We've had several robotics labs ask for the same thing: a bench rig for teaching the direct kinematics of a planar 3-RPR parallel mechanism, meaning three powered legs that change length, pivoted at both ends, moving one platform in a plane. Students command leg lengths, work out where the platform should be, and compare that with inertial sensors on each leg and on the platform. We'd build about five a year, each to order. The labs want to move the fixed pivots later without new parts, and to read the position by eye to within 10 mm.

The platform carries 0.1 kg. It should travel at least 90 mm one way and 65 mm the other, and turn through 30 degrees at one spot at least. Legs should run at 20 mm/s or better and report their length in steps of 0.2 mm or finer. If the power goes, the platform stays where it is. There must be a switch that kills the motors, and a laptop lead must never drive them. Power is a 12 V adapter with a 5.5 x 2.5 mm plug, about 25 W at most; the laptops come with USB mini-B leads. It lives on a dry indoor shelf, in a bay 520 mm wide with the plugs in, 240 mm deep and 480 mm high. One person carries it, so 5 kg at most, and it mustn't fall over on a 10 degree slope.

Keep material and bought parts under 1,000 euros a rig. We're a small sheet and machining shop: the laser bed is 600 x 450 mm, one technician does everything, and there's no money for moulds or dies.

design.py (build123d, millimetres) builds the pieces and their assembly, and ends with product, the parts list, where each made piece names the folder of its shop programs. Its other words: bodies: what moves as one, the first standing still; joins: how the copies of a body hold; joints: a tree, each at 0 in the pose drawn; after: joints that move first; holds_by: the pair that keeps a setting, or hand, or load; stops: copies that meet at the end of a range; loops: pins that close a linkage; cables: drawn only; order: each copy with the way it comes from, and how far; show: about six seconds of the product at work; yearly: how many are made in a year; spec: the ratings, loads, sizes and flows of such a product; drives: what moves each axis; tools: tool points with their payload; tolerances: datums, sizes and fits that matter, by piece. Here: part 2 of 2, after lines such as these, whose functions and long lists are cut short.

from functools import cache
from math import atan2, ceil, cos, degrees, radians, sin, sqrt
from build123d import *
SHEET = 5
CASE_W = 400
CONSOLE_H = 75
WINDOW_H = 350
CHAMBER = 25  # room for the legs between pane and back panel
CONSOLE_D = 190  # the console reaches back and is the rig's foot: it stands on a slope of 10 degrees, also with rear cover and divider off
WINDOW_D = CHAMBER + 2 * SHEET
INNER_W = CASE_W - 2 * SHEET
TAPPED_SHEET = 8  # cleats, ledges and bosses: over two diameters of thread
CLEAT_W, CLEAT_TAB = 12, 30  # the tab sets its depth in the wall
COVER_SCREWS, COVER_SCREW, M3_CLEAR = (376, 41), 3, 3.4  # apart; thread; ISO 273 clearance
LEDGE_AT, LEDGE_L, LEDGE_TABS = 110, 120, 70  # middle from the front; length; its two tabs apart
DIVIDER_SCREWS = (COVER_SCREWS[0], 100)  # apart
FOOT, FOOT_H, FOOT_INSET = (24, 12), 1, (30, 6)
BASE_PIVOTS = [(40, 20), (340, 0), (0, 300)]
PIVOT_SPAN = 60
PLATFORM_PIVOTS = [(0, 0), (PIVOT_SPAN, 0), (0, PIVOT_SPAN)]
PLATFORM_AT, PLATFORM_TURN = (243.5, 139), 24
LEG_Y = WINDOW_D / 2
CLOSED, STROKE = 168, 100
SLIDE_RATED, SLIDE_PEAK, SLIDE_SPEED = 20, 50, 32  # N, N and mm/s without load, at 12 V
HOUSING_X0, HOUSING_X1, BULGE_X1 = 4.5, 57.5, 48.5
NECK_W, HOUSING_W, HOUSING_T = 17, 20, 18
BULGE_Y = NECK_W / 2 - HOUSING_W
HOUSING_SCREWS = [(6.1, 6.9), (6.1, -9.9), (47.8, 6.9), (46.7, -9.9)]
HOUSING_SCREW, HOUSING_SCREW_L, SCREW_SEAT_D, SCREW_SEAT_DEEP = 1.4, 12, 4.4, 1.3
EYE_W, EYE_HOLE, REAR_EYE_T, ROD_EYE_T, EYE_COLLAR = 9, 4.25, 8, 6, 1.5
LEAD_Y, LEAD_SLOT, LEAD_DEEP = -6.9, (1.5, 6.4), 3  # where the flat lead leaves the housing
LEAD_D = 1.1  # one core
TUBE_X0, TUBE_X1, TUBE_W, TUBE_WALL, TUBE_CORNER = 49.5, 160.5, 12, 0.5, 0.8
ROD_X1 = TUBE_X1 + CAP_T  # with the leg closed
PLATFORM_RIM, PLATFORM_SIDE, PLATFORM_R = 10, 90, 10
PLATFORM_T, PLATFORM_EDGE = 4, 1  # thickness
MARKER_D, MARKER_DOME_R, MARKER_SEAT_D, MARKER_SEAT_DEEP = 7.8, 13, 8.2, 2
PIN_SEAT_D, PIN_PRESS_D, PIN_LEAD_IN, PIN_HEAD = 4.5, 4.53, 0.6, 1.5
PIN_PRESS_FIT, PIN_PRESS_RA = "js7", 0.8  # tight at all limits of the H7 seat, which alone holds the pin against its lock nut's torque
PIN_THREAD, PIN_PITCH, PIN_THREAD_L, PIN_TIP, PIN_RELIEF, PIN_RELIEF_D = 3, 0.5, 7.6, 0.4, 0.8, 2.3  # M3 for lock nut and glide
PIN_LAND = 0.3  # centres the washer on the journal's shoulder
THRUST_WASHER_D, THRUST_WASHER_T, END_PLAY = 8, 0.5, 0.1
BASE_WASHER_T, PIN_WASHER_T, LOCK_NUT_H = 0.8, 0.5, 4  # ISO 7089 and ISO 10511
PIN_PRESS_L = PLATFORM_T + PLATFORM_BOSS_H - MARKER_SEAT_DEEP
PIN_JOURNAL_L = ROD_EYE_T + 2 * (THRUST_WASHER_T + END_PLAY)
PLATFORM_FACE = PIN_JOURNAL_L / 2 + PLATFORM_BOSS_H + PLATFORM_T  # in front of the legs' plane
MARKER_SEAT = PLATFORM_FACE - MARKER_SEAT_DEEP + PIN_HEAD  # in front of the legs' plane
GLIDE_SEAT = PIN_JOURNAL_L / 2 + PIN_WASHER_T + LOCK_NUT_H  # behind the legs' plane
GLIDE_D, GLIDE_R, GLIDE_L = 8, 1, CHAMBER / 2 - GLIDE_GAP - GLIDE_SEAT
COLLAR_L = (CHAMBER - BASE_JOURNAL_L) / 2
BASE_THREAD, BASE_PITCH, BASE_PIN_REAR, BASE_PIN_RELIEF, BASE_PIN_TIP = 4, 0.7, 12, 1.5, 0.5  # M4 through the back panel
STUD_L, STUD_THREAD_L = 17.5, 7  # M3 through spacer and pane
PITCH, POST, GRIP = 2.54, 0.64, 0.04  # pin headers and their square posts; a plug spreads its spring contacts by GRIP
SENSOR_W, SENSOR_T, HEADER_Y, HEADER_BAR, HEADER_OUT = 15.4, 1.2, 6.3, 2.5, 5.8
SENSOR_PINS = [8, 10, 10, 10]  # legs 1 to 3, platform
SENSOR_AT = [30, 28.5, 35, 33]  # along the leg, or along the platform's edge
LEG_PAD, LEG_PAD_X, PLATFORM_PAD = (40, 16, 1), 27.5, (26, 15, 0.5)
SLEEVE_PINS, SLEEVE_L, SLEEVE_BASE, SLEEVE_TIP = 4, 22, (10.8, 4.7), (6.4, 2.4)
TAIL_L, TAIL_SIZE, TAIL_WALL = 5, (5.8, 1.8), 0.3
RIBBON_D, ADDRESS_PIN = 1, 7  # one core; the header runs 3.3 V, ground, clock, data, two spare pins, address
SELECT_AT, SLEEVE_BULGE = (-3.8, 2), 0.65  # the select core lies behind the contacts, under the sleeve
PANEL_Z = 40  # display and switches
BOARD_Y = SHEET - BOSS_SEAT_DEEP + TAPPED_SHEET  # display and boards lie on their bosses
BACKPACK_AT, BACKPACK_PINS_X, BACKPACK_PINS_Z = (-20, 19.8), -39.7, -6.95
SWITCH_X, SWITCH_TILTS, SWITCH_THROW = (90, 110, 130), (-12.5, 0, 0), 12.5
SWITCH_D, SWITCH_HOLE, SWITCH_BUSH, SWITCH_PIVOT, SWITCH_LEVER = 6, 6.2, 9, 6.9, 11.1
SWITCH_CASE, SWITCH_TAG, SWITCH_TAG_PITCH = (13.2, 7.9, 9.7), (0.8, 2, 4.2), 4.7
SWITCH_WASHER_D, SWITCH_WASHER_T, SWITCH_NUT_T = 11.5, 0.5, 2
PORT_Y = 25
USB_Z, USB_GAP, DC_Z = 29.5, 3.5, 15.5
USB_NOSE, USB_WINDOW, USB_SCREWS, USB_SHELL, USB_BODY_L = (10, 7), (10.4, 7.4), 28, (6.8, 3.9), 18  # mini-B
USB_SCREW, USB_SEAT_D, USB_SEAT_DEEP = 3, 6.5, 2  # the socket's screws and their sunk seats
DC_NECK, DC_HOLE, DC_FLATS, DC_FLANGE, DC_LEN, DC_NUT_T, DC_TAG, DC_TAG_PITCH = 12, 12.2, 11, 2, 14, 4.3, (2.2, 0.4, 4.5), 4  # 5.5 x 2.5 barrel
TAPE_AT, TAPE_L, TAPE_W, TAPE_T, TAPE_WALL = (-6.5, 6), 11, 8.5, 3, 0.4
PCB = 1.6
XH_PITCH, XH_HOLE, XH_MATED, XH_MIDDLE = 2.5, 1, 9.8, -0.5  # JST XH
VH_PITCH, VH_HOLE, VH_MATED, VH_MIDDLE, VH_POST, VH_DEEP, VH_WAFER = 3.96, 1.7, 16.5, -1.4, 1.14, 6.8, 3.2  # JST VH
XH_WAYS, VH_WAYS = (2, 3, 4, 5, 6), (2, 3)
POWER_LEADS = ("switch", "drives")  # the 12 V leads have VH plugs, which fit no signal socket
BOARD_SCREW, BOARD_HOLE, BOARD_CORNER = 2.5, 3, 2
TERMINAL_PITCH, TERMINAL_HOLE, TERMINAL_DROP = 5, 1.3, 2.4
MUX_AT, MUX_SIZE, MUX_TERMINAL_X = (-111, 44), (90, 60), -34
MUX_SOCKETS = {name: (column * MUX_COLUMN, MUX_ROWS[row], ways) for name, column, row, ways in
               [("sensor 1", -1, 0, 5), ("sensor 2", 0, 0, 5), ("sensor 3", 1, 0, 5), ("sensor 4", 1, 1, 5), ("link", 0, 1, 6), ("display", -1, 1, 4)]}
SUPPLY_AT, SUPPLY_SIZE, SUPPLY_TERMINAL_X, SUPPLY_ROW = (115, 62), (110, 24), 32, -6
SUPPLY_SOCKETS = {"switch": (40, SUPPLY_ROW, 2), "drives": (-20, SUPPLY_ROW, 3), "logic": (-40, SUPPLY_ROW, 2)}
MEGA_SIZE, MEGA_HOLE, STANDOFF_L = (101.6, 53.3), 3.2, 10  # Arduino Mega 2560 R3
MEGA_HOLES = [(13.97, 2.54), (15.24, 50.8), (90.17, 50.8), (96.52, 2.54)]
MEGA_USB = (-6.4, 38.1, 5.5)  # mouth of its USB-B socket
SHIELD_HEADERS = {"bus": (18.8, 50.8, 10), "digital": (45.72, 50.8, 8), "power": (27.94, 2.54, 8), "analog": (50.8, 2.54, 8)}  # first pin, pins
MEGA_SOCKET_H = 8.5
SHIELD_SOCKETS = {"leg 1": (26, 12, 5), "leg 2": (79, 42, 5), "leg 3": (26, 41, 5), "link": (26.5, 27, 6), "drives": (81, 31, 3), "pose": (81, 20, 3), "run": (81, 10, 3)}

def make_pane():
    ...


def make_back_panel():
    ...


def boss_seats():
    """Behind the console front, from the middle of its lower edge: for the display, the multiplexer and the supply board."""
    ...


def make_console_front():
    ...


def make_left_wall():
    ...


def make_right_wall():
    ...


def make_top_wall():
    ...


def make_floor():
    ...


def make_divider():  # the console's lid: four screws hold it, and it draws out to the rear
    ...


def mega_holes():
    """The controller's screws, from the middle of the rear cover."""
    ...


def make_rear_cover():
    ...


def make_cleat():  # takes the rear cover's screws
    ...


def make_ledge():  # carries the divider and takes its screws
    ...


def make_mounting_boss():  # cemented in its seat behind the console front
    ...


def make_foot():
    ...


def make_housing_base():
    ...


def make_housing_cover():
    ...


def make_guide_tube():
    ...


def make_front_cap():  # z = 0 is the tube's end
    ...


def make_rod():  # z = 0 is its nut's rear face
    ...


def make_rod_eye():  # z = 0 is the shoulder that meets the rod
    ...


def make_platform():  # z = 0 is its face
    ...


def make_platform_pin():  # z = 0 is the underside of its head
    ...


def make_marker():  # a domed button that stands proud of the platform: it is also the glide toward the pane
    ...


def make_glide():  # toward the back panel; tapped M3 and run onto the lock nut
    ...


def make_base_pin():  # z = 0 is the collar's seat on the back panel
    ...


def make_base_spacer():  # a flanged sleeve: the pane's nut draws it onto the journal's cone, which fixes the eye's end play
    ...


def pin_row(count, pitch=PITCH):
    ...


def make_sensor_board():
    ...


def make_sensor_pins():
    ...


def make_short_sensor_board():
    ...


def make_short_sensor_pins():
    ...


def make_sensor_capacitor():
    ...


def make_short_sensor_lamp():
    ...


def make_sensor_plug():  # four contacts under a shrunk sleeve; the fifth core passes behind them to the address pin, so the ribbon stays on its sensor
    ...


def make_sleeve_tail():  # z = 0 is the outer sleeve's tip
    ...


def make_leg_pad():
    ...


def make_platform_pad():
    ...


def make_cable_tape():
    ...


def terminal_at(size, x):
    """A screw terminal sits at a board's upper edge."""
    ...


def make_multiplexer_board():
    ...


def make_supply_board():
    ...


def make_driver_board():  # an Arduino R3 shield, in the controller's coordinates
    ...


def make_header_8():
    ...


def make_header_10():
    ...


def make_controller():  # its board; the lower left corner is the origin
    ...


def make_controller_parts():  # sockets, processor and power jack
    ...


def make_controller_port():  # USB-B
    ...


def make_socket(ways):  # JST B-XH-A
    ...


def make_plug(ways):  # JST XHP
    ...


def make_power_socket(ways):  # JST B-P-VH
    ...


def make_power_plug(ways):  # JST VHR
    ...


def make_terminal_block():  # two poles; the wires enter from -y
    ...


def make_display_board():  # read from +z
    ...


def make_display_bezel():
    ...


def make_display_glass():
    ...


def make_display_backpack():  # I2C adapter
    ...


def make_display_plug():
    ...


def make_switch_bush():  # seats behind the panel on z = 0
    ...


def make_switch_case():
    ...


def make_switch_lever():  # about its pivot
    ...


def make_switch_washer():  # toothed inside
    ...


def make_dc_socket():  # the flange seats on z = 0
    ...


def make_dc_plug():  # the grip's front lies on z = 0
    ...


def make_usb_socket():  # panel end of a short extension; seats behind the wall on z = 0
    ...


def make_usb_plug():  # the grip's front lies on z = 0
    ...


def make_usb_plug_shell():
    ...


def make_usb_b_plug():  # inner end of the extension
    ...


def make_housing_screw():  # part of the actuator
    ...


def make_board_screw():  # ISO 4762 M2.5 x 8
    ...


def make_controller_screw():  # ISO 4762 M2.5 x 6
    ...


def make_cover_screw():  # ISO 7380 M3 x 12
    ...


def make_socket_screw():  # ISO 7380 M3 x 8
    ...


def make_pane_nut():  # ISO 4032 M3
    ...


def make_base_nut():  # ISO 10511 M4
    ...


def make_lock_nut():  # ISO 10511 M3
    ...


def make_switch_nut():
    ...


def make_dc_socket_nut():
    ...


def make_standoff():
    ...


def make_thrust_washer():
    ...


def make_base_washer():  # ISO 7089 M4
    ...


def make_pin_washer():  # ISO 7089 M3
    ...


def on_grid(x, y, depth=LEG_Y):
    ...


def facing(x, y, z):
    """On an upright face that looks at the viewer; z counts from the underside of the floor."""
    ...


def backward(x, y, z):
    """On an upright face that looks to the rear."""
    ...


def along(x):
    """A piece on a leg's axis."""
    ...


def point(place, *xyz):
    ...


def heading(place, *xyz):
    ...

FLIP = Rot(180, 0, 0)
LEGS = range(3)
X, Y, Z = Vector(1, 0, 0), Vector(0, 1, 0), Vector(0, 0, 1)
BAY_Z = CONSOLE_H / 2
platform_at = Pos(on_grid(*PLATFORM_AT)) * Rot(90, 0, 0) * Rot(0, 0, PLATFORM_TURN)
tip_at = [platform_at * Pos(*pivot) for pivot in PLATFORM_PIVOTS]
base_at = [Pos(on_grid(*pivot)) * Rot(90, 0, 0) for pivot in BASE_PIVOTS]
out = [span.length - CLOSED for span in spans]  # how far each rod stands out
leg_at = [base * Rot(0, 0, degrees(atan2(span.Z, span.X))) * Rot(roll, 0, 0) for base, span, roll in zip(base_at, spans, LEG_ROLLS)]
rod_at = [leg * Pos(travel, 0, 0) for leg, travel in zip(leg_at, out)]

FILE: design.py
pad_at = [
    leg_at[0] * Pos(LEG_PAD_X, NECK_W / 2) * Rot(-90, 0, 0),
    leg_at[1] * Pos(LEG_PAD_X, NECK_W / 2) * Rot(-90, 0, 0),
    leg_at[2] * Pos(LEG_PAD_X, BULGE_Y) * Rot(90, 0, 0),
    platform_at * Pos(-PLATFORM_RIM, SENSOR_AT[3], PLATFORM_FACE - PLATFORM_EDGE - SENSOR_W / 2) * Rot(0, 0, 90) * Rot(-90, 0, 0),
]


def sensor_place(k):
    """On its pad, with the header on the side away from the viewer."""
    place = pad_at[k] * (Pos(SENSOR_AT[k] - LEG_PAD_X, 0, LEG_PAD[2]) if k in LEGS else Pos(0, 0, PLATFORM_PAD[2]))
    return place if heading(place, 0, 1, 0).Y > 0 else place * Rot(0, 0, 180)


sensor_at = [sensor_place(k) for k in range(4)]
sleeve_at = [place * Pos((pins - SLEEVE_PINS) * PITCH / 2, HEADER_Y, SENSOR_T + HEADER_BAR) for place, pins in zip(sensor_at, SENSOR_PINS)]

wall_at = [Plane((x, 0, FOOT_H), x_dir=Y, z_dir=X).location for x in (-CASE_W / 2, INNER_W / 2)]
usb_at = wall_at[0] * Pos(PORT_Y, USB_Z, SHEET) * FLIP
dc_at = wall_at[1] * Pos(PORT_Y, DC_Z, SHEET)
lcd_at = facing(0, BOARD_Y, PANEL_Z)
lcd_plug_at = lcd_at * Pos(BACKPACK_PINS_X, BACKPACK_AT[1], BACKPACK_PINS_Z) * Rot(0, -90, 0)
switch_at = [facing(x, SHEET, PANEL_Z) * Rot(0, 0, 90) for x in SWITCH_X]
mux_at = backward(MUX_AT[0], BOARD_Y, MUX_AT[1])
supply_at = backward(SUPPLY_AT[0], BOARD_Y, SUPPLY_AT[1])
terminals_at = [board * Pos(*terminal_at(size, x), PCB) for board, size, x in [(mux_at, MUX_SIZE, MUX_TERMINAL_X), (supply_at, SUPPLY_SIZE, SUPPLY_TERMINAL_X)]]
boss_at = [backward(x, BOARD_Y, z) for x, z in boss_seats()]  # on each boss's rear face
cover_at = facing(0, CONSOLE_D, BAY_Z)
cleat_at = [cover_at * Rot(0, 0, turn) * Pos((INNER_W - CLEAT_W) / 2, 0, SHEET) for turn in (180, 0)]
divider_at = Pos(0, 0, FOOT_H + CONSOLE_H - SHEET)
ledge_at = [divider_at * Pos(0, LEDGE_AT, -TAPPED_SHEET) * Rot(0, 0, turn) * Pos((INNER_W - CLEAT_W) / 2, 0) for turn in (180, 0)]
mega_at = cover_at * Pos(-MEGA_SIZE[0] / 2, -MEGA_SIZE[1] / 2, SHEET + STANDOFF_L)
usb_b_at = mega_at * Pos(MEGA_USB[0], MEGA_USB[1], PCB + MEGA_USB[2]) * Rot(0, -90, 0) * Rot(0, 0, 90)
shield_at = mega_at * Pos(0, 0, PCB + MEGA_SOCKET_H + HEADER_BAR)

SOCKETS = [(board, name, ways, place * Pos(x, y, PCB))
           for board, place, sockets in [("Multiplexer board", mux_at, MUX_SOCKETS), ("Supply board", supply_at, SUPPLY_SOCKETS), ("Driver board", shield_at, SHIELD_SOCKETS)]
           for name, (x, y, ways) in sockets.items()]


def sockets_at(count, power=False):
    return [place for _, name, ways, place in SOCKETS if ways == count and (name in POWER_LEADS) == power]


if __name__ == "__main__":
    foot, cleat, ledge, boss = make_foot(), make_cleat(), make_ledge(), make_mounting_boss()
    housing_base, housing_cover, tube, cap, rod, rod_eye = make_housing_base(), make_housing_cover(), make_guide_tube(), make_front_cap(), make_rod(), make_rod_eye()
    platform_pin, marker, glide, base_pin, base_spacer = make_platform_pin(), make_marker(), make_glide(), make_base_pin(), make_base_spacer()
    leg_pad, sensor, pins, capacitor, sleeve = make_leg_pad(), make_sensor_board(), make_sensor_pins(), make_sensor_capacitor(), make_sensor_plug()
    bush, case, lever, toothed = make_switch_bush(), make_switch_case(), make_switch_lever(), make_switch_washer()
    terminal, header = make_terminal_block(), make_header_8()
    socket, plug = {n: make_socket(n) for n in XH_WAYS}, {n: make_plug(n) for n in XH_WAYS}
    power_socket, power_plug = {n: make_power_socket(n) for n in VH_WAYS}, {n: make_power_plug(n) for n in VH_WAYS}
    housing_screw, board_screw, controller_screw = make_housing_screw(), make_board_screw(), make_controller_screw()
    cover_screw, socket_screw = make_cover_screw(), make_socket_screw()
    pane_nut, base_nut, lock_nut, switch_nut, standoff = make_pane_nut(), make_base_nut(), make_lock_nut(), make_switch_nut(), make_standoff()
    thrust_washer, washer_m4, washer_m3 = make_thrust_washer(), make_base_washer(), make_pin_washer()
    rear_gap, rod_gap = REAR_EYE_T / 2 + END_PLAY, ROD_EYE_T / 2 + END_PLAY

    assembly = Compound(children=[
        Pos(0, 0, FOOT_H) * make_floor(),  # Floor-1
        facing(0, SHEET, 0) * make_console_front(),  # Console front-1
        divider_at * make_divider(),  # Divider-1
        facing(0, WINDOW_D, CONSOLE_H) * make_back_panel(),  # Back panel-1
        wall_at[0] * make_left_wall(),  # Left wall-1
        wall_at[1] * make_right_wall(),  # Right wall-1
        Pos(0, WINDOW_D / 2, FOOT_H + CONSOLE_H + WINDOW_H - SHEET) * make_top_wall(),  # Top wall-1
        facing(0, SHEET, CONSOLE_H) * make_pane(),  # Pane-1
        cover_at * make_rear_cover(),  # Rear cover-1
        *[place * cleat for place in cleat_at],  # Cleat
        *[cover_at * hole * FLIP * cover_screw for hole in GridLocations(*COVER_SCREWS, 2, 2).locations],  # Cover screw
        *[place * ledge for place in ledge_at],  # Ledge
        *[divider_at * Pos(0, LEDGE_AT, SHEET) * hole * cover_screw for hole in GridLocations(*DIVIDER_SCREWS, 2, 2).locations],  # Cover screw
        *[Pos(0, CONSOLE_D / 2) * place * foot for place in GridLocations(CASE_W - 2 * FOOT_INSET[0], CONSOLE_D - 2 * FOOT_INSET[1], 2, 2).locations],  # Foot

        *[base * Pos(0, 0, -CHAMBER / 2) * base_pin for base in base_at],  # Base pin
        *[base * Pos(0, 0, CHAMBER / 2) * base_spacer for base in base_at],  # Base spacer
        *[base * Pos(0, 0, WINDOW_D / 2) * washer_m3 for base in base_at],  # Pane washer
        *[base * Pos(0, 0, WINDOW_D / 2 + PIN_WASHER_T) * pane_nut for base in base_at],  # Pane nut
        *[base * FLIP * Pos(0, 0, WINDOW_D / 2) * washer_m4 for base in base_at],  # Base washer
        *[base * FLIP * Pos(0, 0, WINDOW_D / 2 + BASE_WASHER_T) * base_nut for base in base_at],  # Base nut
        *[base * side * Pos(0, 0, rear_gap) * thrust_washer for side in (FLIP, Pos()) for base in base_at],  # Thrust washer
        *[tip * side * Pos(0, 0, rod_gap) * thrust_washer for side in (Pos(), FLIP) for tip in tip_at],  # Thrust washer

        *[leg * housing_base for leg in leg_at],  # Housing base
        *[leg * housing_cover for leg in leg_at],  # Housing cover
        *[leg * Pos(x, y, HOUSING_T / 2 - SCREW_SEAT_DEEP) * housing_screw for leg in leg_at for x, y in HOUSING_SCREWS],  # Housing screw
        *[leg * along(TUBE_X0) * tube for leg in leg_at],  # Guide tube
        *[leg * along(TUBE_X1) * cap for leg in leg_at],  # Front cap
        *[slider * along(TUBE_X0) * rod for slider in rod_at],  # Rod
        *[slider * along(ROD_X1) * rod_eye for slider in rod_at],  # Rod eye

        platform_at * Pos(0, 0, PLATFORM_FACE) * make_platform(),  # Platform-1
        *[tip * Pos(0, 0, PLATFORM_FACE - MARKER_SEAT_DEEP) * platform_pin for tip in tip_at],  # Platform pin
        *[tip * Pos(0, 0, MARKER_SEAT) * marker for tip in tip_at],  # Marker
        *[tip * FLIP * Pos(0, 0, PIN_JOURNAL_L / 2) * washer_m3 for tip in tip_at],  # Pin washer
        *[tip * FLIP * Pos(0, 0, PIN_JOURNAL_L / 2 + PIN_WASHER_T) * lock_nut for tip in tip_at],  # Lock nut
        *[tip * FLIP * Pos(0, 0, GLIDE_SEAT) * glide for tip in tip_at],  # Glide

        *[place * leg_pad for place in pad_at[:3]],  # Leg pad
        pad_at[3] * make_platform_pad(),  # Platform pad-1
        sensor_at[0] * make_short_sensor_board(),  # Short sensor board-1
        sensor_at[0] * make_short_sensor_pins(),  # Short sensor pins-1
        sensor_at[0] * capacitor,  # Short sensor capacitor-1
        sensor_at[0] * make_short_sensor_lamp(),  # Short sensor lamp-1
        *[place * sensor for place in sensor_at[1:]],  # Sensor board
        *[place * pins for place in sensor_at[1:]],  # Sensor pins
        *[place * capacitor for place in sensor_at[1:]],  # Sensor capacitor
        *[place * sleeve for place in sleeve_at],  # Sensor plug
        sleeve_at[1] * Pos(0, 0, SLEEVE_L) * make_sleeve_tail(),  # Sleeve tail-1
        Pos(on_grid(*TAPE_AT)) * make_cable_tape(),  # Cable tape-1

        *[place * Pos(0, 0, -TAPPED_SHEET) * boss for place in boss_at],  # Mounting boss
        *[place * Pos(0, 0, PCB) * board_screw for place in boss_at],  # Board screw
        lcd_at * make_display_board(),  # Display board-1
        lcd_at * make_display_bezel(),  # Display bezel-1
        lcd_at * make_display_glass(),  # Display glass-1
        lcd_at * make_display_backpack(),  # Display backpack-1
        lcd_plug_at * make_display_plug(),  # Display plug-1
        *[place * bush for place in switch_at],  # Switch bush
        *[place * case for place in switch_at],  # Switch case
        *[place * Pos(0, 0, SWITCH_PIVOT) * Rot(0, tilt, 0) * lever for place, tilt in zip(switch_at, SWITCH_TILTS)],  # Switch lever
        *[place * Pos(0, 0, SHEET) * toothed for place in switch_at],  # Switch washer
        *[place * Pos(0, 0, SHEET + SWITCH_WASHER_T) * switch_nut for place in switch_at],  # Switch nut
        mux_at * make_multiplexer_board(),  # Multiplexer board-1
        supply_at * make_supply_board(),  # Supply board-1
        *[place * terminal for place in terminals_at],  # Terminal block

        *[cover_at * Pos(x, y, SHEET) * standoff for x, y in mega_holes()],  # Standoff
        *[cover_at * Pos(x, y) * FLIP * board_screw for x, y in mega_holes()],  # Standoff screw
        *[mega_at * Pos(x, y, PCB) * controller_screw for x, y in MEGA_HOLES],  # Controller screw
        mega_at * make_controller(),  # Controller-1
        mega_at * make_controller_parts(),  # Controller parts-1
        mega_at * make_controller_port(),  # Controller port-1
        shield_at * make_driver_board(),  # Driver board-1
        shield_at * Pos(*SHIELD_HEADERS["bus"][:2]) * make_header_10(),  # Header 10 way-1
        *[shield_at * Pos(x, y) * header for x, y, count in SHIELD_HEADERS.values() if count == 8],  # Header 8 way
        *[place * socket[2] for place in sockets_at(2)],  # Socket 2 way
        *[place * socket[3] for place in sockets_at(3)],  # Socket 3 way
        *[place * socket[4] for place in sockets_at(4)],  # Socket 4 way
        *[place * socket[5] for place in sockets_at(5)],  # Socket 5 way
        *[place * socket[6] for place in sockets_at(6)],  # Socket 6 way
        *[place * plug[2] for place in sockets_at(2)],  # Plug 2 way
        *[place * plug[3] for place in sockets_at(3)],  # Plug 3 way
        *[place * plug[4] for place in sockets_at(4)],  # Plug 4 way
        *[place * plug[5] for place in sockets_at(5)],  # Plug 5 way
        *[place * plug[6] for place in sockets_at(6)],  # Plug 6 way
        *[place * power_socket[2] for place in sockets_at(2, power=True)],  # Power socket 2 way
        *[place * power_socket[3] for place in sockets_at(3, power=True)],  # Power socket 3 way
        *[place * power_plug[2] for place in sockets_at(2, power=True)],  # Power plug 2 way
        *[place * power_plug[3] for place in sockets_at(3, power=True)],  # Power plug 3 way

        usb_at * make_usb_socket(),  # USB socket-1
        *[usb_at * Pos(side * USB_SCREWS / 2, 0, SHEET - USB_SEAT_DEEP) * socket_screw for side in (-1, 1)],  # Socket screw
        usb_b_at * make_usb_b_plug(),  # USB-B plug-1
        usb_at * Pos(0, 0, SHEET + USB_GAP) * make_usb_plug(),  # USB plug-1
        usb_at * Pos(0, 0, SHEET + USB_GAP) * make_usb_plug_shell(),  # USB plug shell-1
        dc_at * make_dc_socket(),  # DC socket-1
        dc_at * FLIP * Pos(0, 0, SHEET) * make_dc_socket_nut(),  # DC socket nut-1
        dc_at * Pos(0, 0, DC_FLANGE) * make_dc_plug(),  # DC plug-1
    ])


# ======== Cables ========
# A stop on a flat lead's way is (body, place, direction, across); "across" points from one core to the next.

LEAD_CORES = ["orange plastic", "purple plastic", "red plastic", "black plastic", "yellow plastic"]  # track start, wiper, motor +, motor -, track end
RIBBON_CORES = ["light grey plastic"] * 5  # select, data, clock, ground, 3.3 V
POWER_CORES = ["red plastic", "black plastic", "orange plastic"]
POWER_D, USB_D = 1.4, 3.5
SENSOR_BODIES = ["leg 1", "leg 2", "leg 3", "platform"]
LOOP_Y, LOOP_R, LOOP_NEAR, LOOP_FAR = 50, 18, 46, 86
BIGHT_AT, BIGHT_R, BIGHT_SIDE = (-96, 38, 18), 6, 14  # slack of leg 1's ribbon: the middle of its turn, its radius, its straight sides


def stop(body, place, xyz, way, across):
    return body, point(place, *xyz), heading(place, *way), heading(place, *across)


def arriving(leaving):
    body, at, way, across = leaving
    return body, at, -way, across


def from_plug(board, name):
    place = next(place for on, socket, _, place in SOCKETS if (on, socket) == (board, name))
    middle, mated, pitch = (VH_MIDDLE, VH_MATED, VH_PITCH) if name in POWER_LEADS else (XH_MIDDLE, XH_MATED, XH_PITCH)
    return stop("frame", place, (0, middle, mated), (0, 0, 1), (pitch, 0, 0))


def from_terminal(k):
    return [stop("frame", terminals_at[k], (0, y, 3.6), (0, -1, 0), (TERMINAL_PITCH, 0, 0)) for y in (0, -5)]


def from_switch(k, tags):
    """From a switch's common tag and the one above it, or from all three."""
    return stop("frame", switch_at[k], ((3 - tags) * SWITCH_TAG_PITCH / 2, 0, -SWITCH_CASE[2] - SWITCH_TAG[2]), (0, 0, -1), (SWITCH_TAG_PITCH, 0, 0))


def lane(d, y, z, *xs):
    """A straight run across the console."""
    return [("frame", Vector(x, y, z), X if xs[-1] > xs[0] else -X, Z * d) for x in xs]


def passing(d, at, way, across):
    """A stop in the console's free air."""
    return "frame", Vector(*at), way.normalized(), across.normalized() * d


def service_loop(d, side, z):
    """Two bights before the driver board: the rear cover comes off and lies down with its leads plugged in."""
    near, far = side * LOOP_NEAR, side * LOOP_FAR
    turns = [(near, 0, -side * X), (near - side * LOOP_R, 1, Y), (near, 2, side * X), (far, 2, side * X), (far + side * LOOP_R, 3, Y), (far, 4, -side * X), (near, 4, -side * X)]
    return [("frame", Vector(x, LOOP_Y + row * LOOP_R, z), way, Z * d) for x, row, way in turns]


def bight(d):
    """Hangs behind the multiplexer board, and pays out as leg 1 rises: down at the rear, up at the front."""
    turns = [(BIGHT_R, BIGHT_SIDE, -Z), (BIGHT_R, 0, -Z), (0, -BIGHT_R, -Y), (-BIGHT_R, 0, Z), (-BIGHT_R, BIGHT_SIDE / 2, Z)]
    return [passing(d, Vector(*BIGHT_AT) + Vector(0, y, z), way, -X) for y, z, way in turns]


def hanging(d, *points):
    """A free run behind the pane: (body, grid x, grid y, depth, twist); at no twist the lead lies flat to the viewer."""
    places = [on_grid(x, y, depth) for _, x, y, depth, _ in points]
    stops = []
    for k, (body, *_, twist) in enumerate(points):
        before, after = places[max(k - 1, 0)], places[min(k + 1, len(places) - 1)]
        way = sum((step.normalized() for step in (places[k] - before, after - places[k]) if step.length), Vector()).normalized()
        flat = Y.cross(way).normalized()
        stops.append((body, places[k], way, (flat * cos(radians(twist)) + flat.cross(way) * sin(radians(twist))) * d))
    return stops


def through_tape(aside, behind, twist):
    x, y = TAPE_AT
    return [("frame", x + aside, y + rise, LEG_Y + behind, twist) for rise in (TAPE_L + 2, TAPE_L, 0, -2)]


def cores(finishes, d, *stops, starts=None):
    """A flat lead as its cores; starts: where each core begins, if they part before the first stop."""
    return [{"d": d, "finish": finish, "through": (starts[k] if starts else []) + [[body, at + across * shift, way] for body, at, way, across in stops]}
            for k, (finish, shift) in enumerate(zip(finishes, pin_row(len(finishes), 1)))]


def leg_lead(k, *way):
    """The actuator's own lead, lengthened to reach the driver board."""
    body = f"leg {k + 1}"
    leaving = [stop(body, leg_at[k], (x, LEAD_Y, 0), (-1, 0, 0), (0, 0, LEAD_D)) for x in (HOUSING_X0 + LEAD_DEEP, HOUSING_X0)]
    return cores(LEAD_CORES, LEAD_D, *leaving, *way, arriving(from_plug("Driver board", body)))


def from_sleeve(k, beyond=0):
    return stop(SENSOR_BODIES[k], sleeve_at[k], (0, 0, SLEEVE_L + beyond), (0, 0, 1), (RIBBON_D, 0, 0))


def sensor_ribbon(k, *way, finishes=RIBBON_CORES):
    """Four cores end in the plug's contacts; the select core runs on through the sleeve, and behind the header to its solder joint on the address pin."""
    body, (x, y), low = SENSOR_BODIES[k], SELECT_AT, RIBBON_D / 2 - HEADER_BAR
    joint = ((SLEEVE_PINS + 1) / 2 - ADDRESS_PIN) * PITCH + POST / 2
    slant = (-2 * RIBBON_D - x, -y, SLEEVE_L)
    select = [stop(body, sleeve_at[k], at, toward, (0, 0, 0))[:3] for at, toward in [((joint, y, low), (1, 0, 0)), ((x - 3, y, -3), (1, 0, 0)), ((x, y, 0), slant)]]
    return cores(finishes, RIBBON_D, from_sleeve(k), *way, arriving(from_plug("Multiplexer board", f"sensor {k + 1}")), starts=[select, [], [], [], []])

# Electrics
# 12 V, 3 A: mains adapter -> DC socket -> supply board (2.6 A resettable fuse, diode against a reversed plug). It feeds
#   - the motor rail, through switch 1, which is the stop switch -> "drives" lead -> driver board: 3 x 0.65 A at stall
#   - the controller's VIN, unswitched, through a series diode and the third core of the "drives" lead: 11.6 V, 0.1 A. The diode keeps USB off the 12 V and motor rails
#   - a 5 V, 1 A converter -> "logic" lead -> multiplexer board: display 0.1 A, and the 3.3 V regulator for the sensors, 0.02 A
# Motors 1 to 3: one TB6612 bridge each (1.2 A, 3.2 A peak) -> a resettable fuse each, which holds 0.25 A (the rated 20 N take 0.2 A) and opens from 0.5 A (a stall takes 0.6 A)
#   -> red and black core of the leg's lead. No brakes: without power an actuator holds 31 N.
# Potentiometers 1 to 3: the controller's own 5 V, which is also its converter's reference -> orange, purple and yellow core -> A0 to A2.
# Inertial sensors 1 to 4: grey ribbons -> multiplexer board, which selects one by its address pin; I2C and two address bits -> "link" lead -> controller.
# Display: I2C -> "display" lead. Switches 2 (pose) and 3 (run): three cores each -> driver board -> inputs. Computer: USB extension -> controller.
cables = [
    *leg_lead(0, *hanging(LEAD_D, ("leg 1", 33, 24, 17, -45), ("frame", 18, 17, 14, -10), ("frame", 8, 10.5, 13, -30), ("frame", 0, 2, 12, -70), ("frame", -3.5, -8, 12, -120),
                          ("frame", -5.5, -22, 12, -160)),
              *lane(LEAD_D, LOOP_Y, 44, -160, -140), *lane(LEAD_D, LOOP_Y, 24, -95, -80), *service_loop(LEAD_D, -1, 24)),
    *leg_lead(1, *hanging(LEAD_D, ("leg 2", 348, -4, 17.5, 80), ("frame", 352, -11, 17, 55), ("frame", 356, -22, 16, 50)), *lane(LEAD_D, LOOP_Y, 54, 150, 80), *service_loop(LEAD_D, 1, 54)),
    *leg_lead(2, *hanging(LEAD_D, ("leg 3", -5, 291.5, 17.5, 90), ("frame", -11, 287, 17, 90), ("frame", -11, 275, 17, 90), ("frame", -7, 230, 16, 90), ("frame", -8, 175, 16, 90),
                          ("frame", -1, 149, 16, 100), ("frame", 8, 133, 16, 120), ("frame", 12, 118, 16, 135), ("frame", 8, 90, 16, 140), ("frame", 1, 60, 16, 150), ("frame", -3, 32, 17, 180),
                          *through_tape(1, -0.5, 180), ("frame", -3, -22, 17, 180)),
              *lane(LEAD_D, LOOP_Y, 53, -150, -80), *service_loop(LEAD_D, -1, 53)),
    *sensor_ribbon(0, *hanging(RIBBON_D, ("frame", 85, -8, 22, 0), ("frame", 87, -24, 21, 0)), *bight(RIBBON_D)),
    *sensor_ribbon(1, from_sleeve(1, TAIL_L), *hanging(RIBBON_D, ("leg 2", 276, 24, 23, 20), ("frame", 256, 17, 22, 35), ("frame", 237, 7, 21, 45), ("frame", 226, -7, 20, 30), ("frame", 220, -24, 19, 10)),
                   *lane(RIBBON_D, 41, 64, 15, -88)),
    *sensor_ribbon(2, *hanging(RIBBON_D, ("leg 3", 4, 238, 23, 40), ("frame", 1, 223, 22, 60), ("frame", 4, 184, 22, 50), ("frame", -1, 140, 22, 50), ("frame", 0, 100, 21, 20),
                               ("frame", -3, 61, 20, 20), ("frame", -5, 32, 18.5, 0), *through_tape(-1, 0.55, 0), ("frame", -8.5, -22, 19, 0)),
                   *lane(RIBBON_D, 41, 62, -170, -155), finishes=[*RIBBON_CORES[:4], "pink plastic"]),
    # the platform's ribbon hangs free: its loop only rides with leg 1 and the frame
    *sensor_ribbon(3, *hanging(RIBBON_D, ("platform", 184, 150, 20, 40), ("leg 1", 169, 112, 18, 75), ("leg 1", 159, 99, 17, 90), ("leg 1", 141, 92.5, 16, 90), ("leg 1", 120, 94, 15, 90),
                               ("leg 1", 90, 96, 14, 90), ("leg 1", 66, 101, 12, 90), ("frame", 57, 108, 11, 90), ("frame", 45, 123, 11, 90), ("frame", 29, 129, 10, 90), ("frame", 8, 117, 9, 90),
                               ("frame", -2, 92, 9, 80), ("frame", 4, 68, 12, 85), ("leg 1", 28, 48, 22, 90), ("leg 1", 35, 35, 26, 90), ("frame", 34, 22, 26, 85), ("frame", 30, 9, 26, 70), ("frame", 18, -2, 24, 50),
                               ("frame", 2, -22, 21, 30)),
                   passing(RIBBON_D, (-165, 21, 56), 2 * X - 3 * Z, -3 * X - 2 * Z), passing(RIBBON_D, (-145, 38, 33), X - Z, -X - Z)),

    *cores(POWER_CORES[:2], POWER_D, stop("frame", dc_at, (0, -DC_TAG_PITCH / 2, -DC_LEN - DC_TAG[2]), (0, 0, -1), (0, -DC_TAG_PITCH, 0)),
           *lane(POWER_D, 31, 18, 165, 100), *map(arriving, from_terminal(1)[::-1])),
    *cores(POWER_CORES[:1] * 2, POWER_D, from_switch(0, 2), passing(POWER_D, (83, 42, 49), Z - X, Z - Y), arriving(from_plug("Supply board", "switch"))),
    *cores(POWER_CORES, POWER_D, from_plug("Supply board", "drives"), *lane(POWER_D, LOOP_Y, 44, 112, 80), *service_loop(POWER_D, 1, 44), arriving(from_plug("Driver board", "drives"))),
    *cores(POWER_CORES[:2], POWER_D, from_plug("Supply board", "logic"), *lane(POWER_D, 34, 66, 115, 60), *lane(POWER_D, 34, 58, 20, -55), *map(arriving, from_terminal(0)[::-1])),
    *cores(RIBBON_CORES[:1] * 6, RIBBON_D, from_plug("Multiplexer board", "link"), *lane(RIBBON_D, LOOP_Y, 39, -104, -80), *service_loop(RIBBON_D, -1, 39), arriving(from_plug("Driver board", "link"))),
    *cores(RIBBON_CORES[:4], RIBBON_D, from_plug("Multiplexer board", "display"), passing(RIBBON_D, (-76, 38, 31), X + Z, Z - X), passing(RIBBON_D, (-65, 23, 50), 2 * Z - Y, -X),
           arriving(stop("frame", lcd_plug_at, (0, 0, 14), (0, 0, 1), (0, PITCH, 0)))),
    *cores(RIBBON_CORES[:3], RIBBON_D, from_switch(1, 3), *lane(RIBBON_D, LOOP_Y, 32, 92, 80), *service_loop(RIBBON_D, 1, 32), arriving(from_plug("Driver board", "pose"))),
    *cores(RIBBON_CORES[:3], RIBBON_D, from_switch(2, 3), *lane(RIBBON_D, LOOP_Y, 23, 108, 80), *service_loop(RIBBON_D, 1, 23), arriving(from_plug("Driver board", "run"))),
    *cores(["black rubber"], USB_D, stop("frame", usb_at, (0, 0, -USB_BODY_L), (0, 0, -1), (0, 0, 0)),
           *[("frame", Vector(x, y, z), way, Vector()) for x, y, z, way in [(-160, 42, 24, Y), (-142, 60, 18, X), (-124, 78, 18, Y), (-142, 96, 18, -X), (-160, 96, 20, -X), (-180, 116, 28, Y), (-180, CONSOLE_D - 55, 34, Y), (-150, CONSOLE_D - 25, 42, X)]],
           arriving(stop("frame", usb_b_at, (0, 0, 24), (0, 0, 1), (0, 0, 0)))),
]


# ======== Product ========

def made(material, finish, *names, **more):
    return {name: {"folder": name.lower().replace(" ", "_"), "material": material, "finish": finish, **more} for name in names}


def unit(bought, **parts):
    """The pieces of one bought unit: name=(material, finish, grams, threads)."""
    return {name.replace("_", " "): {"bought": bought, "material": material, "finish": finish, "grams": grams, **({"threads": threads} if threads else {})}
            for name, (material, finish, grams, *threads) in parts.items()}


def thread(male, d, pitch, start, end, at=(0, 0)):
    return {"male": male, "d": d, "pitch": pitch, "from": [*at, start], "to": [*at, end]}


def copies(name, *numbers):
    return [f"{name}-{n}" for n in numbers]


def run(name, count, first=1):
    return copies(name, *range(first, first + count))


def of_leg(k, *names):
    return [f"{name}-{k + 1}" for name in names]


def sensor_parts(k):
    if k == 0:
        return of_leg(0, "Short sensor board", "Short sensor pins", "Short sensor capacitor", "Short sensor lamp")
    return of_leg(k - 1, "Sensor board", "Sensor pins", "Sensor capacitor")


def sensor_plug(k):
    return [f"Sensor plug-{k + 1}", *(["Sleeve tail-1"] if k == 1 else [])]


def actuator_case(k):
    return [*of_leg(k, "Housing base", "Housing cover", "Guide tube", "Front cap"), *run("Housing screw", 4, 4 * k + 1)]


def connectors(kind, *boards):
    """The sockets, or the plugs, on these boards."""
    names = [f"{f'Power {kind.lower()}' if name in POWER_LEADS else kind} {ways} way" for _, name, ways, _ in SOCKETS]
    return [f"{name}-{names[:k + 1].count(name)}" for k, name in enumerate(names) if SOCKETS[k][0] in boards]


def put(names, way=None, travel=30, **more):
    return {"put": [names] if isinstance(names, str) else names, **({"from": way, "travel": travel} if way else {}), **more}


def group(name, *steps):
    return {"group": name, "steps": list(steps)}


def leg_step(k):
    onto = heading(pad_at[k], 0, 0, 1)
    return group(f"leg {k + 1}",
                 put([*actuator_case(k), *of_leg(k, "Rod", "Rod eye")]),
                 put(f"Leg pad-{k + 1}", onto, 10),
                 put(sensor_parts(k), onto, 10),
                 put(sensor_plug(k), onto, 10))


def switch_steps(k):
    """A switch goes in, and its washer and nut go on, along the lever."""
    lever = heading(switch_at[k] * Rot(0, SWITCH_TILTS[k], 0), 0, 0, SWITCH_LEVER + 3)
    return [put(of_leg(k, "Switch bush", "Switch case", "Switch lever"), path=[Y * SWITCH_BUSH, -lever]),
            *[put(of_leg(k, name), path=[Y * (SHEET - SWITCH_BUSH), lever]) for name in ("Switch washer", "Switch nut")]]


BOARDS = ["Multiplexer board", "Supply board", "Driver board"]
HEADERS = ["Header 10 way-1", *run("Header 8 way", 3)]
WALLS = ["Left wall-1", "Right wall-1"]
# No leg of this linkage runs its stroke alone: the controller is given poses, goes from one to the next in short steps of pose, and refuses a move unless every step is permitted.
TURN_LIMITS = (10, 46)  # the sensor stays 5 mm from the legs; further on it meets leg 1
END_MARGIN = 0.5  # of each leg from its stops
LEAST_ARM = 11  # mm of holding_arm(): a leg carries 8 N at most, and the nearest singular pose is 0.3 mm or more off in every leg
RUN_X, RUN_Y, RUN_ARM = (185, 240), (145, 160), 6  # only here, in the test run's area, the arm may be shorter: 14 N at most, with the turn held by the platform's sensor
POSE_STEP = 8  # mm at the platform's pivots
BASE_SWINGS, PLATFORM_SWING = [(-8, 28), (-12, 26), (-24, 28)], (-42, 29)  # the most that the passive pivots sweep within these limits, from the pose as drawn
STROKE_AFTER = [(1, 205), (0, 255), (0, 260)]  # the leg that is held, and its length, while a leg runs and the third follows; leg 3's innermost 5 mm need all three to move
WORKING_SPEED = 28  # mm/s, with the payload
HOME = (*PLATFORM_AT, PLATFORM_TURN)
POSES = [(274, 136, 44), (238, 180, 40), (204, 212, 40), (188, 168, 35), (165, 134, 30), (205, 142, 28)]  # grid x, y and turn; each leg runs nine tenths of its stroke


def pivots(pose):
    x, y, turn = pose
    return [Vector(x, y) + Vector(*pivot).rotate(Axis.Z, turn) for pivot in PLATFORM_PIVOTS]


def leg_lengths(pose):
    return [(tip - Vector(*base)).length for tip, base in zip(pivots(pose), BASE_PIVOTS)]


def holding_arm(pose):
    """The Jacobian's determinant, in mm: the arm by which the legs hold the platform against turning. It is 0 at a singular pose, and negative beyond it."""
    ways = [(tip - Vector(*base)).normalized() for tip, base in zip(pivots(pose), BASE_PIVOTS)]
    a, b, c = [Vector(way.X, way.Y, Vector(*base).cross(way).Z) for way, base in zip(ways, BASE_PIVOTS)]
    return a.dot(b.cross(c))


def permitted(pose):
    x, y, turn = pose
    in_run = RUN_X[0] <= x <= RUN_X[1] and RUN_Y[0] <= y <= RUN_Y[1]
    in_stroke = all(END_MARGIN <= length - CLOSED <= STROKE - END_MARGIN for length in leg_lengths(pose))
    return in_stroke and TURN_LIMITS[0] <= turn <= TURN_LIMITS[1] and holding_arm(pose) >= (RUN_ARM if in_run else LEAST_ARM)


def travel(start, to):
    """The slides' moves along a straight line of poses."""
    steps = max(ceil((b - a).length / POSE_STEP) for a, b in zip(pivots(start), pivots(to)))
    poses = [[a + (b - a) * k / steps for a, b in zip(start, to)] for k in range(steps + 1)]
    if not all(map(permitted, poses)):
        raise ValueError(f"the way from {start} to {to} leaves the permitted poses")
    lengths = [leg_lengths(pose) for pose in poses]
    return [{"move": {f"slide {k + 1}": after[k] - CLOSED - out[k] for k in LEGS}, "seconds": max(abs(b - a) for a, b in zip(before, after)) / WORKING_SPEED, "steady": True}
            for before, after in zip(lengths, lengths[1:])]


product = {
    "name": "Planar 3-RPR parallel mechanism",
    "yearly": 5,
    "pieces": {
        **made("acrylic", "clear", "Pane", inside="frosted white plastic"),  # the laser frosts what it engraves
        **made("acrylic", "black plastic", "Back panel", "Console front", "Left wall", "Right wall", "Top wall", "Floor", "Divider", "Rear cover", "Cleat", "Ledge", "Mounting boss"),
        **made("rubber", "black rubber", "Foot"),
        **made("aluminium 6061-T6", "aluminium", "Platform", "Base spacer"),
        **made("stainless steel 303", "stainless steel", "Platform pin", threads=[thread(True, PIN_THREAD, PIN_PITCH, -PIN_PRESS_L - PIN_JOURNAL_L - PIN_LAND - PIN_RELIEF, -PIN_PRESS_L - PIN_JOURNAL_L - PIN_THREAD_L)]),
        **made("stainless steel 303", "stainless steel", "Base pin", threads=[thread(True, PIN_THREAD, PIN_PITCH, CHAMBER - COLLAR_L + STUD_L - STUD_THREAD_L, CHAMBER - COLLAR_L + STUD_L),
                                                                              thread(True, BASE_THREAD, BASE_PITCH, -BASE_PIN_RELIEF, -BASE_PIN_REAR)]),
        **made("PA6", "#e8504a plastic", "Marker"),
        **made("PA6", "white plastic", "Glide", threads=[thread(False, PIN_THREAD, PIN_PITCH, 0, GLIDE_L)]),
        **made("PET", "light grey plastic", "Leg pad", "Platform pad"),
        **made("FR4", "green plastic", *BOARDS),

        **{name: {"bought": standard} for standard, names in {
            "ISO4762 M2.5x6": ["Controller screw"], "ISO4762 M2.5x8": ["Board screw", "Standoff screw"], "ISO7380 M3x12": ["Cover screw"], "ISO7380 M3x8": ["Socket screw"],
            "ISO4032 M3": ["Pane nut"], "ISO10511 M4": ["Base nut"], "ISO7089 M4": ["Base washer"], "ISO10511 M3": ["Lock nut"], "ISO7089 M3": ["Pin washer", "Pane washer"],
        }.items() for name in names},
        **unit("plastic washer M4, 4.3 x 8 x 0.5, nylon", Thrust_washer=("nylon", "white plastic", 0.02)),
        **unit("hexagon standoff M2.5 x 10, female-female, 5 across flats, brass", Standoff=("brass", "brass", 1.5, thread(False, BOARD_SCREW, 0.45, 0, 5), thread(False, BOARD_SCREW, 0.45, STANDOFF_L, 5))),
        # Actuonix L16-100-35-12-P: 74 g with its lead
        **unit(f"miniature linear actuator 12 V, 35:1, stroke {STROKE}, {SLIDE_PEAK} N, {SLIDE_SPEED} mm/s, 0.65 A stalled, with 11 kOhm potentiometer and five-core lead",
               Housing_base=("PA6, glass-filled", "#38383a plastic", 24), Housing_cover=("PA6, glass-filled", "#38383a plastic", 24), Housing_screw=("steel", "zinc steel", 0.15),
               Guide_tube=("aluminium", "#f0f0ee matt anodised aluminium", 7), Front_cap=("acetal", "#38383a plastic", 0.8),
               Rod=("aluminium", "aluminium", 17), Rod_eye=("acetal", "black plastic", 0.6)),
        **unit("inertial sensor module MPU-9250, 10 pins, 3.3 V 4 mA",
               Sensor_board=("FR4", "#15181d plastic", 2), Sensor_pins=("brass", "tinned", 0.24), Sensor_capacitor=("epoxy", "#d89a3c plastic", 0.05)),
        **unit("inertial sensor module, 8 pins, 3.3 V 4 mA",
               Short_sensor_board=("FR4", "#15181d plastic", 1.6), Short_sensor_pins=("brass", "tinned", 0.2), Short_sensor_capacitor=("epoxy", "#d89a3c plastic", 0.05),
               Short_sensor_lamp=("epoxy", "#c8dc3c plastic", 0.002)),
        **unit("socket strip 2.54 mm, 4 ways, in heat-shrink sleeve", Sensor_plug=("polyolefin", "#38383a plastic", 0.8), Sleeve_tail=("polyolefin", "#38383a plastic", 0.02)),
        **unit("PVC insulating tape, wound round the cables", Cable_tape=("PVC", "#38383a plastic", 0.15)),
        **unit("character LCD module 20 x 4 with I2C adapter, blue backlight, 5 V 0.1 A",
               Display_board=("FR4", "green plastic", 18), Display_bezel=("steel", "black paint", 15), Display_glass=("glass", "#5f6ff0 plastic, lit", 34), Display_backpack=("FR4", "black plastic", 6)),
        **unit("socket housing 2.54 mm, 4 ways", Display_plug=("PBT", "black plastic", 0.6)),
        **unit("miniature toggle switch, 6 mm bush, single pole, centre off, 3 A",
               Switch_bush=("brass", "nickel plated", 2.1, thread(True, SWITCH_D, 0.75, 0.5, SWITCH_BUSH)), Switch_case=("thermoset plastic", "black plastic", 1.4), Switch_lever=("brass", "chrome", 0.9)),
        **unit("toothed lock washer M6", Switch_washer=("steel", "nickel plated", 0.25)),
        **unit("panel nut M6 x 0.75", Switch_nut=("brass", "nickel plated", 0.45, thread(False, SWITCH_D, 0.75, 0, SWITCH_NUT_T))),
        **unit("DC inlet for a 5.5 x 2.5 plug, panel mounting, 24 V 5 A", DC_socket=("PA6, glass-filled", "black plastic", 2.6, thread(True, DC_NECK, 1, -DC_LEN, 0))),
        **unit("panel nut M12 x 1", DC_socket_nut=("brass", "nickel plated", 2.1, thread(False, DC_NECK, 1, 0, DC_NUT_T))),
        **unit("DC plug 5.5 x 2.5 of the mains adapter, 12 V 3 A", DC_plug=("PVC", "#2c2c2e plastic", 5)),
        **unit("USB mini-B panel socket on a short lead", USB_socket=("PVC", "black plastic", 6, *[thread(False, USB_SCREW, 0.5, 0, -6, (side * USB_SCREWS / 2, 0)) for side in (-1, 1)])),
        "USB-B plug": {"bought": "USB-B plug", "material": "PVC", "finish": "black plastic", "grams": 6},
        **unit("USB mini-B plug of the computer's lead", USB_plug=("PVC", "#dfe0d8 plastic", 3), USB_plug_shell=("brass", "gold", 0.7)),
        **unit("controller board Arduino Mega 2560 R3, 7 to 12 V",
               Controller=("FR4", "#0f6f8a plastic", 20), Controller_parts=("PBT", "black plastic", 13), Controller_port=("steel", "nickel plated", 4)),
        **unit("screw terminal block, 2 poles, 5 mm, 10 A", Terminal_block=("PA66", "#3f78d8 plastic", 1.6)),
        **{f"Header {n} way": {"bought": f"pin header 2.54 mm, 1 x {n}", "material": "PBT", "finish": "black plastic", "grams": 0.06 * n} for n in (8, 10)},
        **{f"{kind} {n} way": {"bought": f"JST XH {kind.lower()}, {n} ways, 3 A", "material": "PA66", "finish": "white plastic", "grams": 0.1 * n} for kind in ("Socket", "Plug") for n in XH_WAYS},
        **{f"Power {kind} {n} way": {"bought": f"JST VH {kind}, {n} ways, 10 A", "material": "PA66", "finish": "white plastic", "grams": 0.3 * n} for kind in ("socket", "plug") for n in VH_WAYS},
    },
    "bodies": {
        "frame": [],
        **{f"leg {k + 1}": [*actuator_case(k), f"Leg pad-{k + 1}", *sensor_parts(k), *sensor_plug(k)] for k in LEGS},
        **{f"rod {k + 1}": of_leg(k, "Rod", "Rod eye") for k in LEGS},
        "platform": ["Platform-1", "Platform pad-1", "Sensor plug-4", *sensor_parts(3), *run("Thrust washer", 6, 7),
                     *[copy for name in ("Platform pin", "Marker", "Pin washer", "Lock nut", "Glide") for copy in run(name, 3)]],
        **{f"lever {n}": [f"Switch lever-{n}"] for n in (1, 2, 3)},
    },
    "joins": [
        *[[wall, panel, "glue"] for wall in WALLS for panel in ("Floor-1", "Console front-1", "Back panel-1", "Top wall-1")],
        *[["Console front-1", panel, "glue"] for panel in ("Floor-1", *run("Mounting boss", len(boss_at)))],
        ["Back panel-1", "Top wall-1", "glue"],
        *[[strip, wall, "glue"] for name in ("Cleat", "Ledge") for strip, wall in zip(run(name, 2), WALLS)],
        *[[foot, "Floor-1", "glue"] for foot in run("Foot", 4)],
        *[[*of_leg(k, a, b), "glue"] for k in LEGS for a, b in [("Marker", "Platform pin"), ("Leg pad", "Housing base")]],
        *[[pin, "Platform-1", "press"] for pin in run("Platform pin", 3)],
        ["Platform pad-1", "Platform-1", "glue"],
        *[[sensor_parts(k)[0], pad, "glue"] for k, pad in enumerate([*run("Leg pad", 3), "Platform pad-1"])],
        *[[part, sensor_parts(k)[0], "solder"] for k in range(4) for part in sensor_parts(k)[1:]],
        *[[socket, f"{board}-1", "solder"] for board in BOARDS for socket in connectors("Socket", board)],
        *[[terminal, f"{board}-1", "solder"] for terminal, board in zip(run("Terminal block", 2), BOARDS)],
        ["Controller parts-1", "Controller-1", "solder"],
        # plugs and headers hold by their spring contacts and pull out by hand
        *[[f"Sensor plug-{k + 1}", sensor_parts(k)[1], "press"] for k in range(4)],
        *[[plug, socket, "press"] for plug, socket in zip(connectors("Plug", *BOARDS), connectors("Socket", *BOARDS))],
        *[[header, other, kind] for header in HEADERS for other, kind in [("Driver board-1", "solder"), ("Controller parts-1", "press")]],
        ["Display plug-1", "Display backpack-1", "press"], ["USB-B plug-1", "Controller port-1", "press"],
        ["USB plug shell-1", "USB socket-1", "press"], ["DC plug-1", "DC socket-1", "press"],
    ],
    "joints": [
        # the passive pivots have no stops of their own: they follow the slides
        *[{"name": f"base pivot {k + 1}", "type": "hinge", "on": "frame", "moves": f"leg {k + 1}", "at": base_at[k].position, "axis": -Y, "range": BASE_SWINGS[k]} for k in LEGS],
        *[{"name": f"slide {k + 1}", "type": "slide", "on": f"leg {k + 1}", "moves": f"rod {k + 1}", "at": point(leg_at[k], TUBE_X1, 0, 0), "axis": heading(leg_at[k], 1, 0, 0),
           "range": [-out[k], STROKE - out[k]], "after": {f"slide {held + 1}": length - CLOSED - out[held]}} for k, (held, length) in enumerate(STROKE_AFTER)],
        {"name": "platform pivot", "type": "hinge", "on": "rod 1", "moves": "platform", "at": tip_at[0].position, "axis": -Y, "range": PLATFORM_SWING},
        *[{"name": f"switch {k + 1}", "type": "hinge", "on": "frame", "moves": f"lever {k + 1}", "at": point(place, 0, 0, SWITCH_PIVOT), "axis": heading(place, 0, 1, 0),
           "range": [-SWITCH_THROW - tilt, SWITCH_THROW - tilt], "holds_by": of_leg(k, "Switch lever", "Switch bush")} for k, (place, tilt) in enumerate(zip(switch_at, SWITCH_TILTS))],
    ],
    "loops": [{"between": [f"rod {k + 1}", "platform"], "at": tip_at[k].position, "axis": -Y} for k in (1, 2)],
    "stops": [{"joint": f"slide {k + 1}", "at": end - out[k], "between": of_leg(k, "Rod", other)} for k in LEGS for end, other in [(0, "Housing base"), (STROKE, "Front cap")]],
    "drives": [{"joint": f"slide {k + 1}", "by": of_leg(k, "Housing base", "Rod"), "rated": SLIDE_RATED, "peak": SLIDE_PEAK, "speed": SLIDE_SPEED, "brake": False} for k in LEGS],
    "tools": [{"on": "Platform-1", "at": point(platform_at, PIVOT_SPAN / 3, PIVOT_SPAN / 3, PLATFORM_FACE), "payload_kg": 0.1}],
    "tolerances": {"Platform pin": {"features": [{"at": [PIN_PRESS_D / 2, 0, -PIN_PRESS_L / 2], "size": PIN_PRESS_FIT, "ra": PIN_PRESS_RA}]}},
    "cables": cables,
    "order": [
        group("floor", put("Floor-1"), put(run("Foot", 4), -Z, 10)),
        *[group(board, put(f"{board}-1"), put([terminal, *connectors("Socket", board)], Y, 15)) for board, terminal in zip(BOARDS, run("Terminal block", 2))],
        group("console front",
              put("Console front-1"),
              put(run("Mounting boss", len(boss_at)), Y, 10),
              put(["Display board-1", "Display bezel-1", "Display glass-1", "Display backpack-1"], Y),
              put("Display plug-1", -X, 10),
              *[step for k in range(3) for step in switch_steps(k)],
              *[put(f"@{board}", Y) for board in BOARDS[:2]],
              put(run("Board screw", len(boss_at)), Y, 20)),
        group("back panel", put("Back panel-1"), put(run("Base pin", 3), -Y, 20), put(run("Base washer", 3), Y, 15), put(run("Base nut", 3), Y, 15)),
        group("left wall", put("Left wall-1"), put("USB socket-1", X, 15), put(run("Socket screw", 2), -X, 15), put(["Cleat-1", "Ledge-1"], X, 15)),
        group("right wall", put("Right wall-1"), put("DC socket-1", X, 25), put("DC socket nut-1", -X, 20), put(["Cleat-2", "Ledge-2"], -X, 15)),
        *[leg_step(k) for k in LEGS],
        group("mechanism",
              put("Platform-1"),
              put(run("Platform pin", 3), -Y),
              put(run("Marker", 3), -Y, 10),
              put("Platform pad-1", heading(pad_at[3], 0, 0, 1), 10),
              put(sensor_parts(3), heading(pad_at[3], 0, 0, 1), 10),
              put("Sensor plug-4", heading(pad_at[3], 0, 0, 1), 10),
              put(run("Thrust washer", 3, 7), Y, 20),
              *[put(f"@leg {k + 1}", Y) for k in LEGS],
              put(run("Thrust washer", 3, 10), Y, 15),
              put(run("Pin washer", 3), Y, 15),
              put(run("Lock nut", 3), Y, 15),
              put(run("Glide", 3), Y, 15)),
        group("Driver board", put("Driver board-1"), put(HEADERS, Y, 15), put(connectors("Socket", "Driver board"), -Y, 15)),
        group("rear cover",
              put("Rear cover-1"),
              put(run("Standoff screw", 4), Y, 15),
              put(run("Standoff", 4), -Y, 15),
              put(["Controller-1", "Controller parts-1", "Controller port-1"], -Y),
              put(run("Controller screw", 4), -Y, 20),
              put("@Driver board", -Y)),
        put("@floor"),
        put("@console front", Z),
        put("@left wall", -X),
        put("@right wall", X),
        put("@back panel", Y, 60),
        put("Top wall-1", Z),
        put(run("Thrust washer", 3), -Y, 40),
        put("@mechanism", -Y, 60),
        put("Cable tape-1", in_place="wound"),  # it sticks to leg 3's lead and ribbon, and to no piece
        put(run("Thrust washer", 3, 4), -Y),
        put(run("Base spacer", 3), -Y),
        put("Pane-1", -Y),
        put(run("Pane washer", 3), -Y, 15),
        put(run("Pane nut", 3), -Y, 15),
        # the console is still open above and behind: the terminals are screwed down and the leads plugged in, and the divider goes on last
        put(connectors("Plug", *BOARDS[:2]), Y, 20),
        put("@rear cover", Y, 60),
        put(run("Cover screw", 4), Y, 15),
        put(connectors("Plug", "Driver board"), -Y, 15),
        put("USB-B plug-1", -X, 15),
        put("Divider-1", Y, CONSOLE_D),
        put(run("Cover screw", 4, 5), Z, 15),
        put(["USB plug-1", "USB plug shell-1"], -X, 15),
        put("DC plug-1", X, 15),
    ],
    "show": [
        {"move": {"switch 3": SWITCH_THROW}, "seconds": 0.3},
        *[move for start, to in zip([HOME, *POSES], [*POSES, HOME]) for move in travel(start, to)],
        {"move": {"switch 3": 0}, "seconds": 0.3},
    ],
    "spec": {"grams": 3600, "volts": 12, "watts": 25, "size": [None, None, FOOT_H + CONSOLE_H + WINDOW_H]},
}
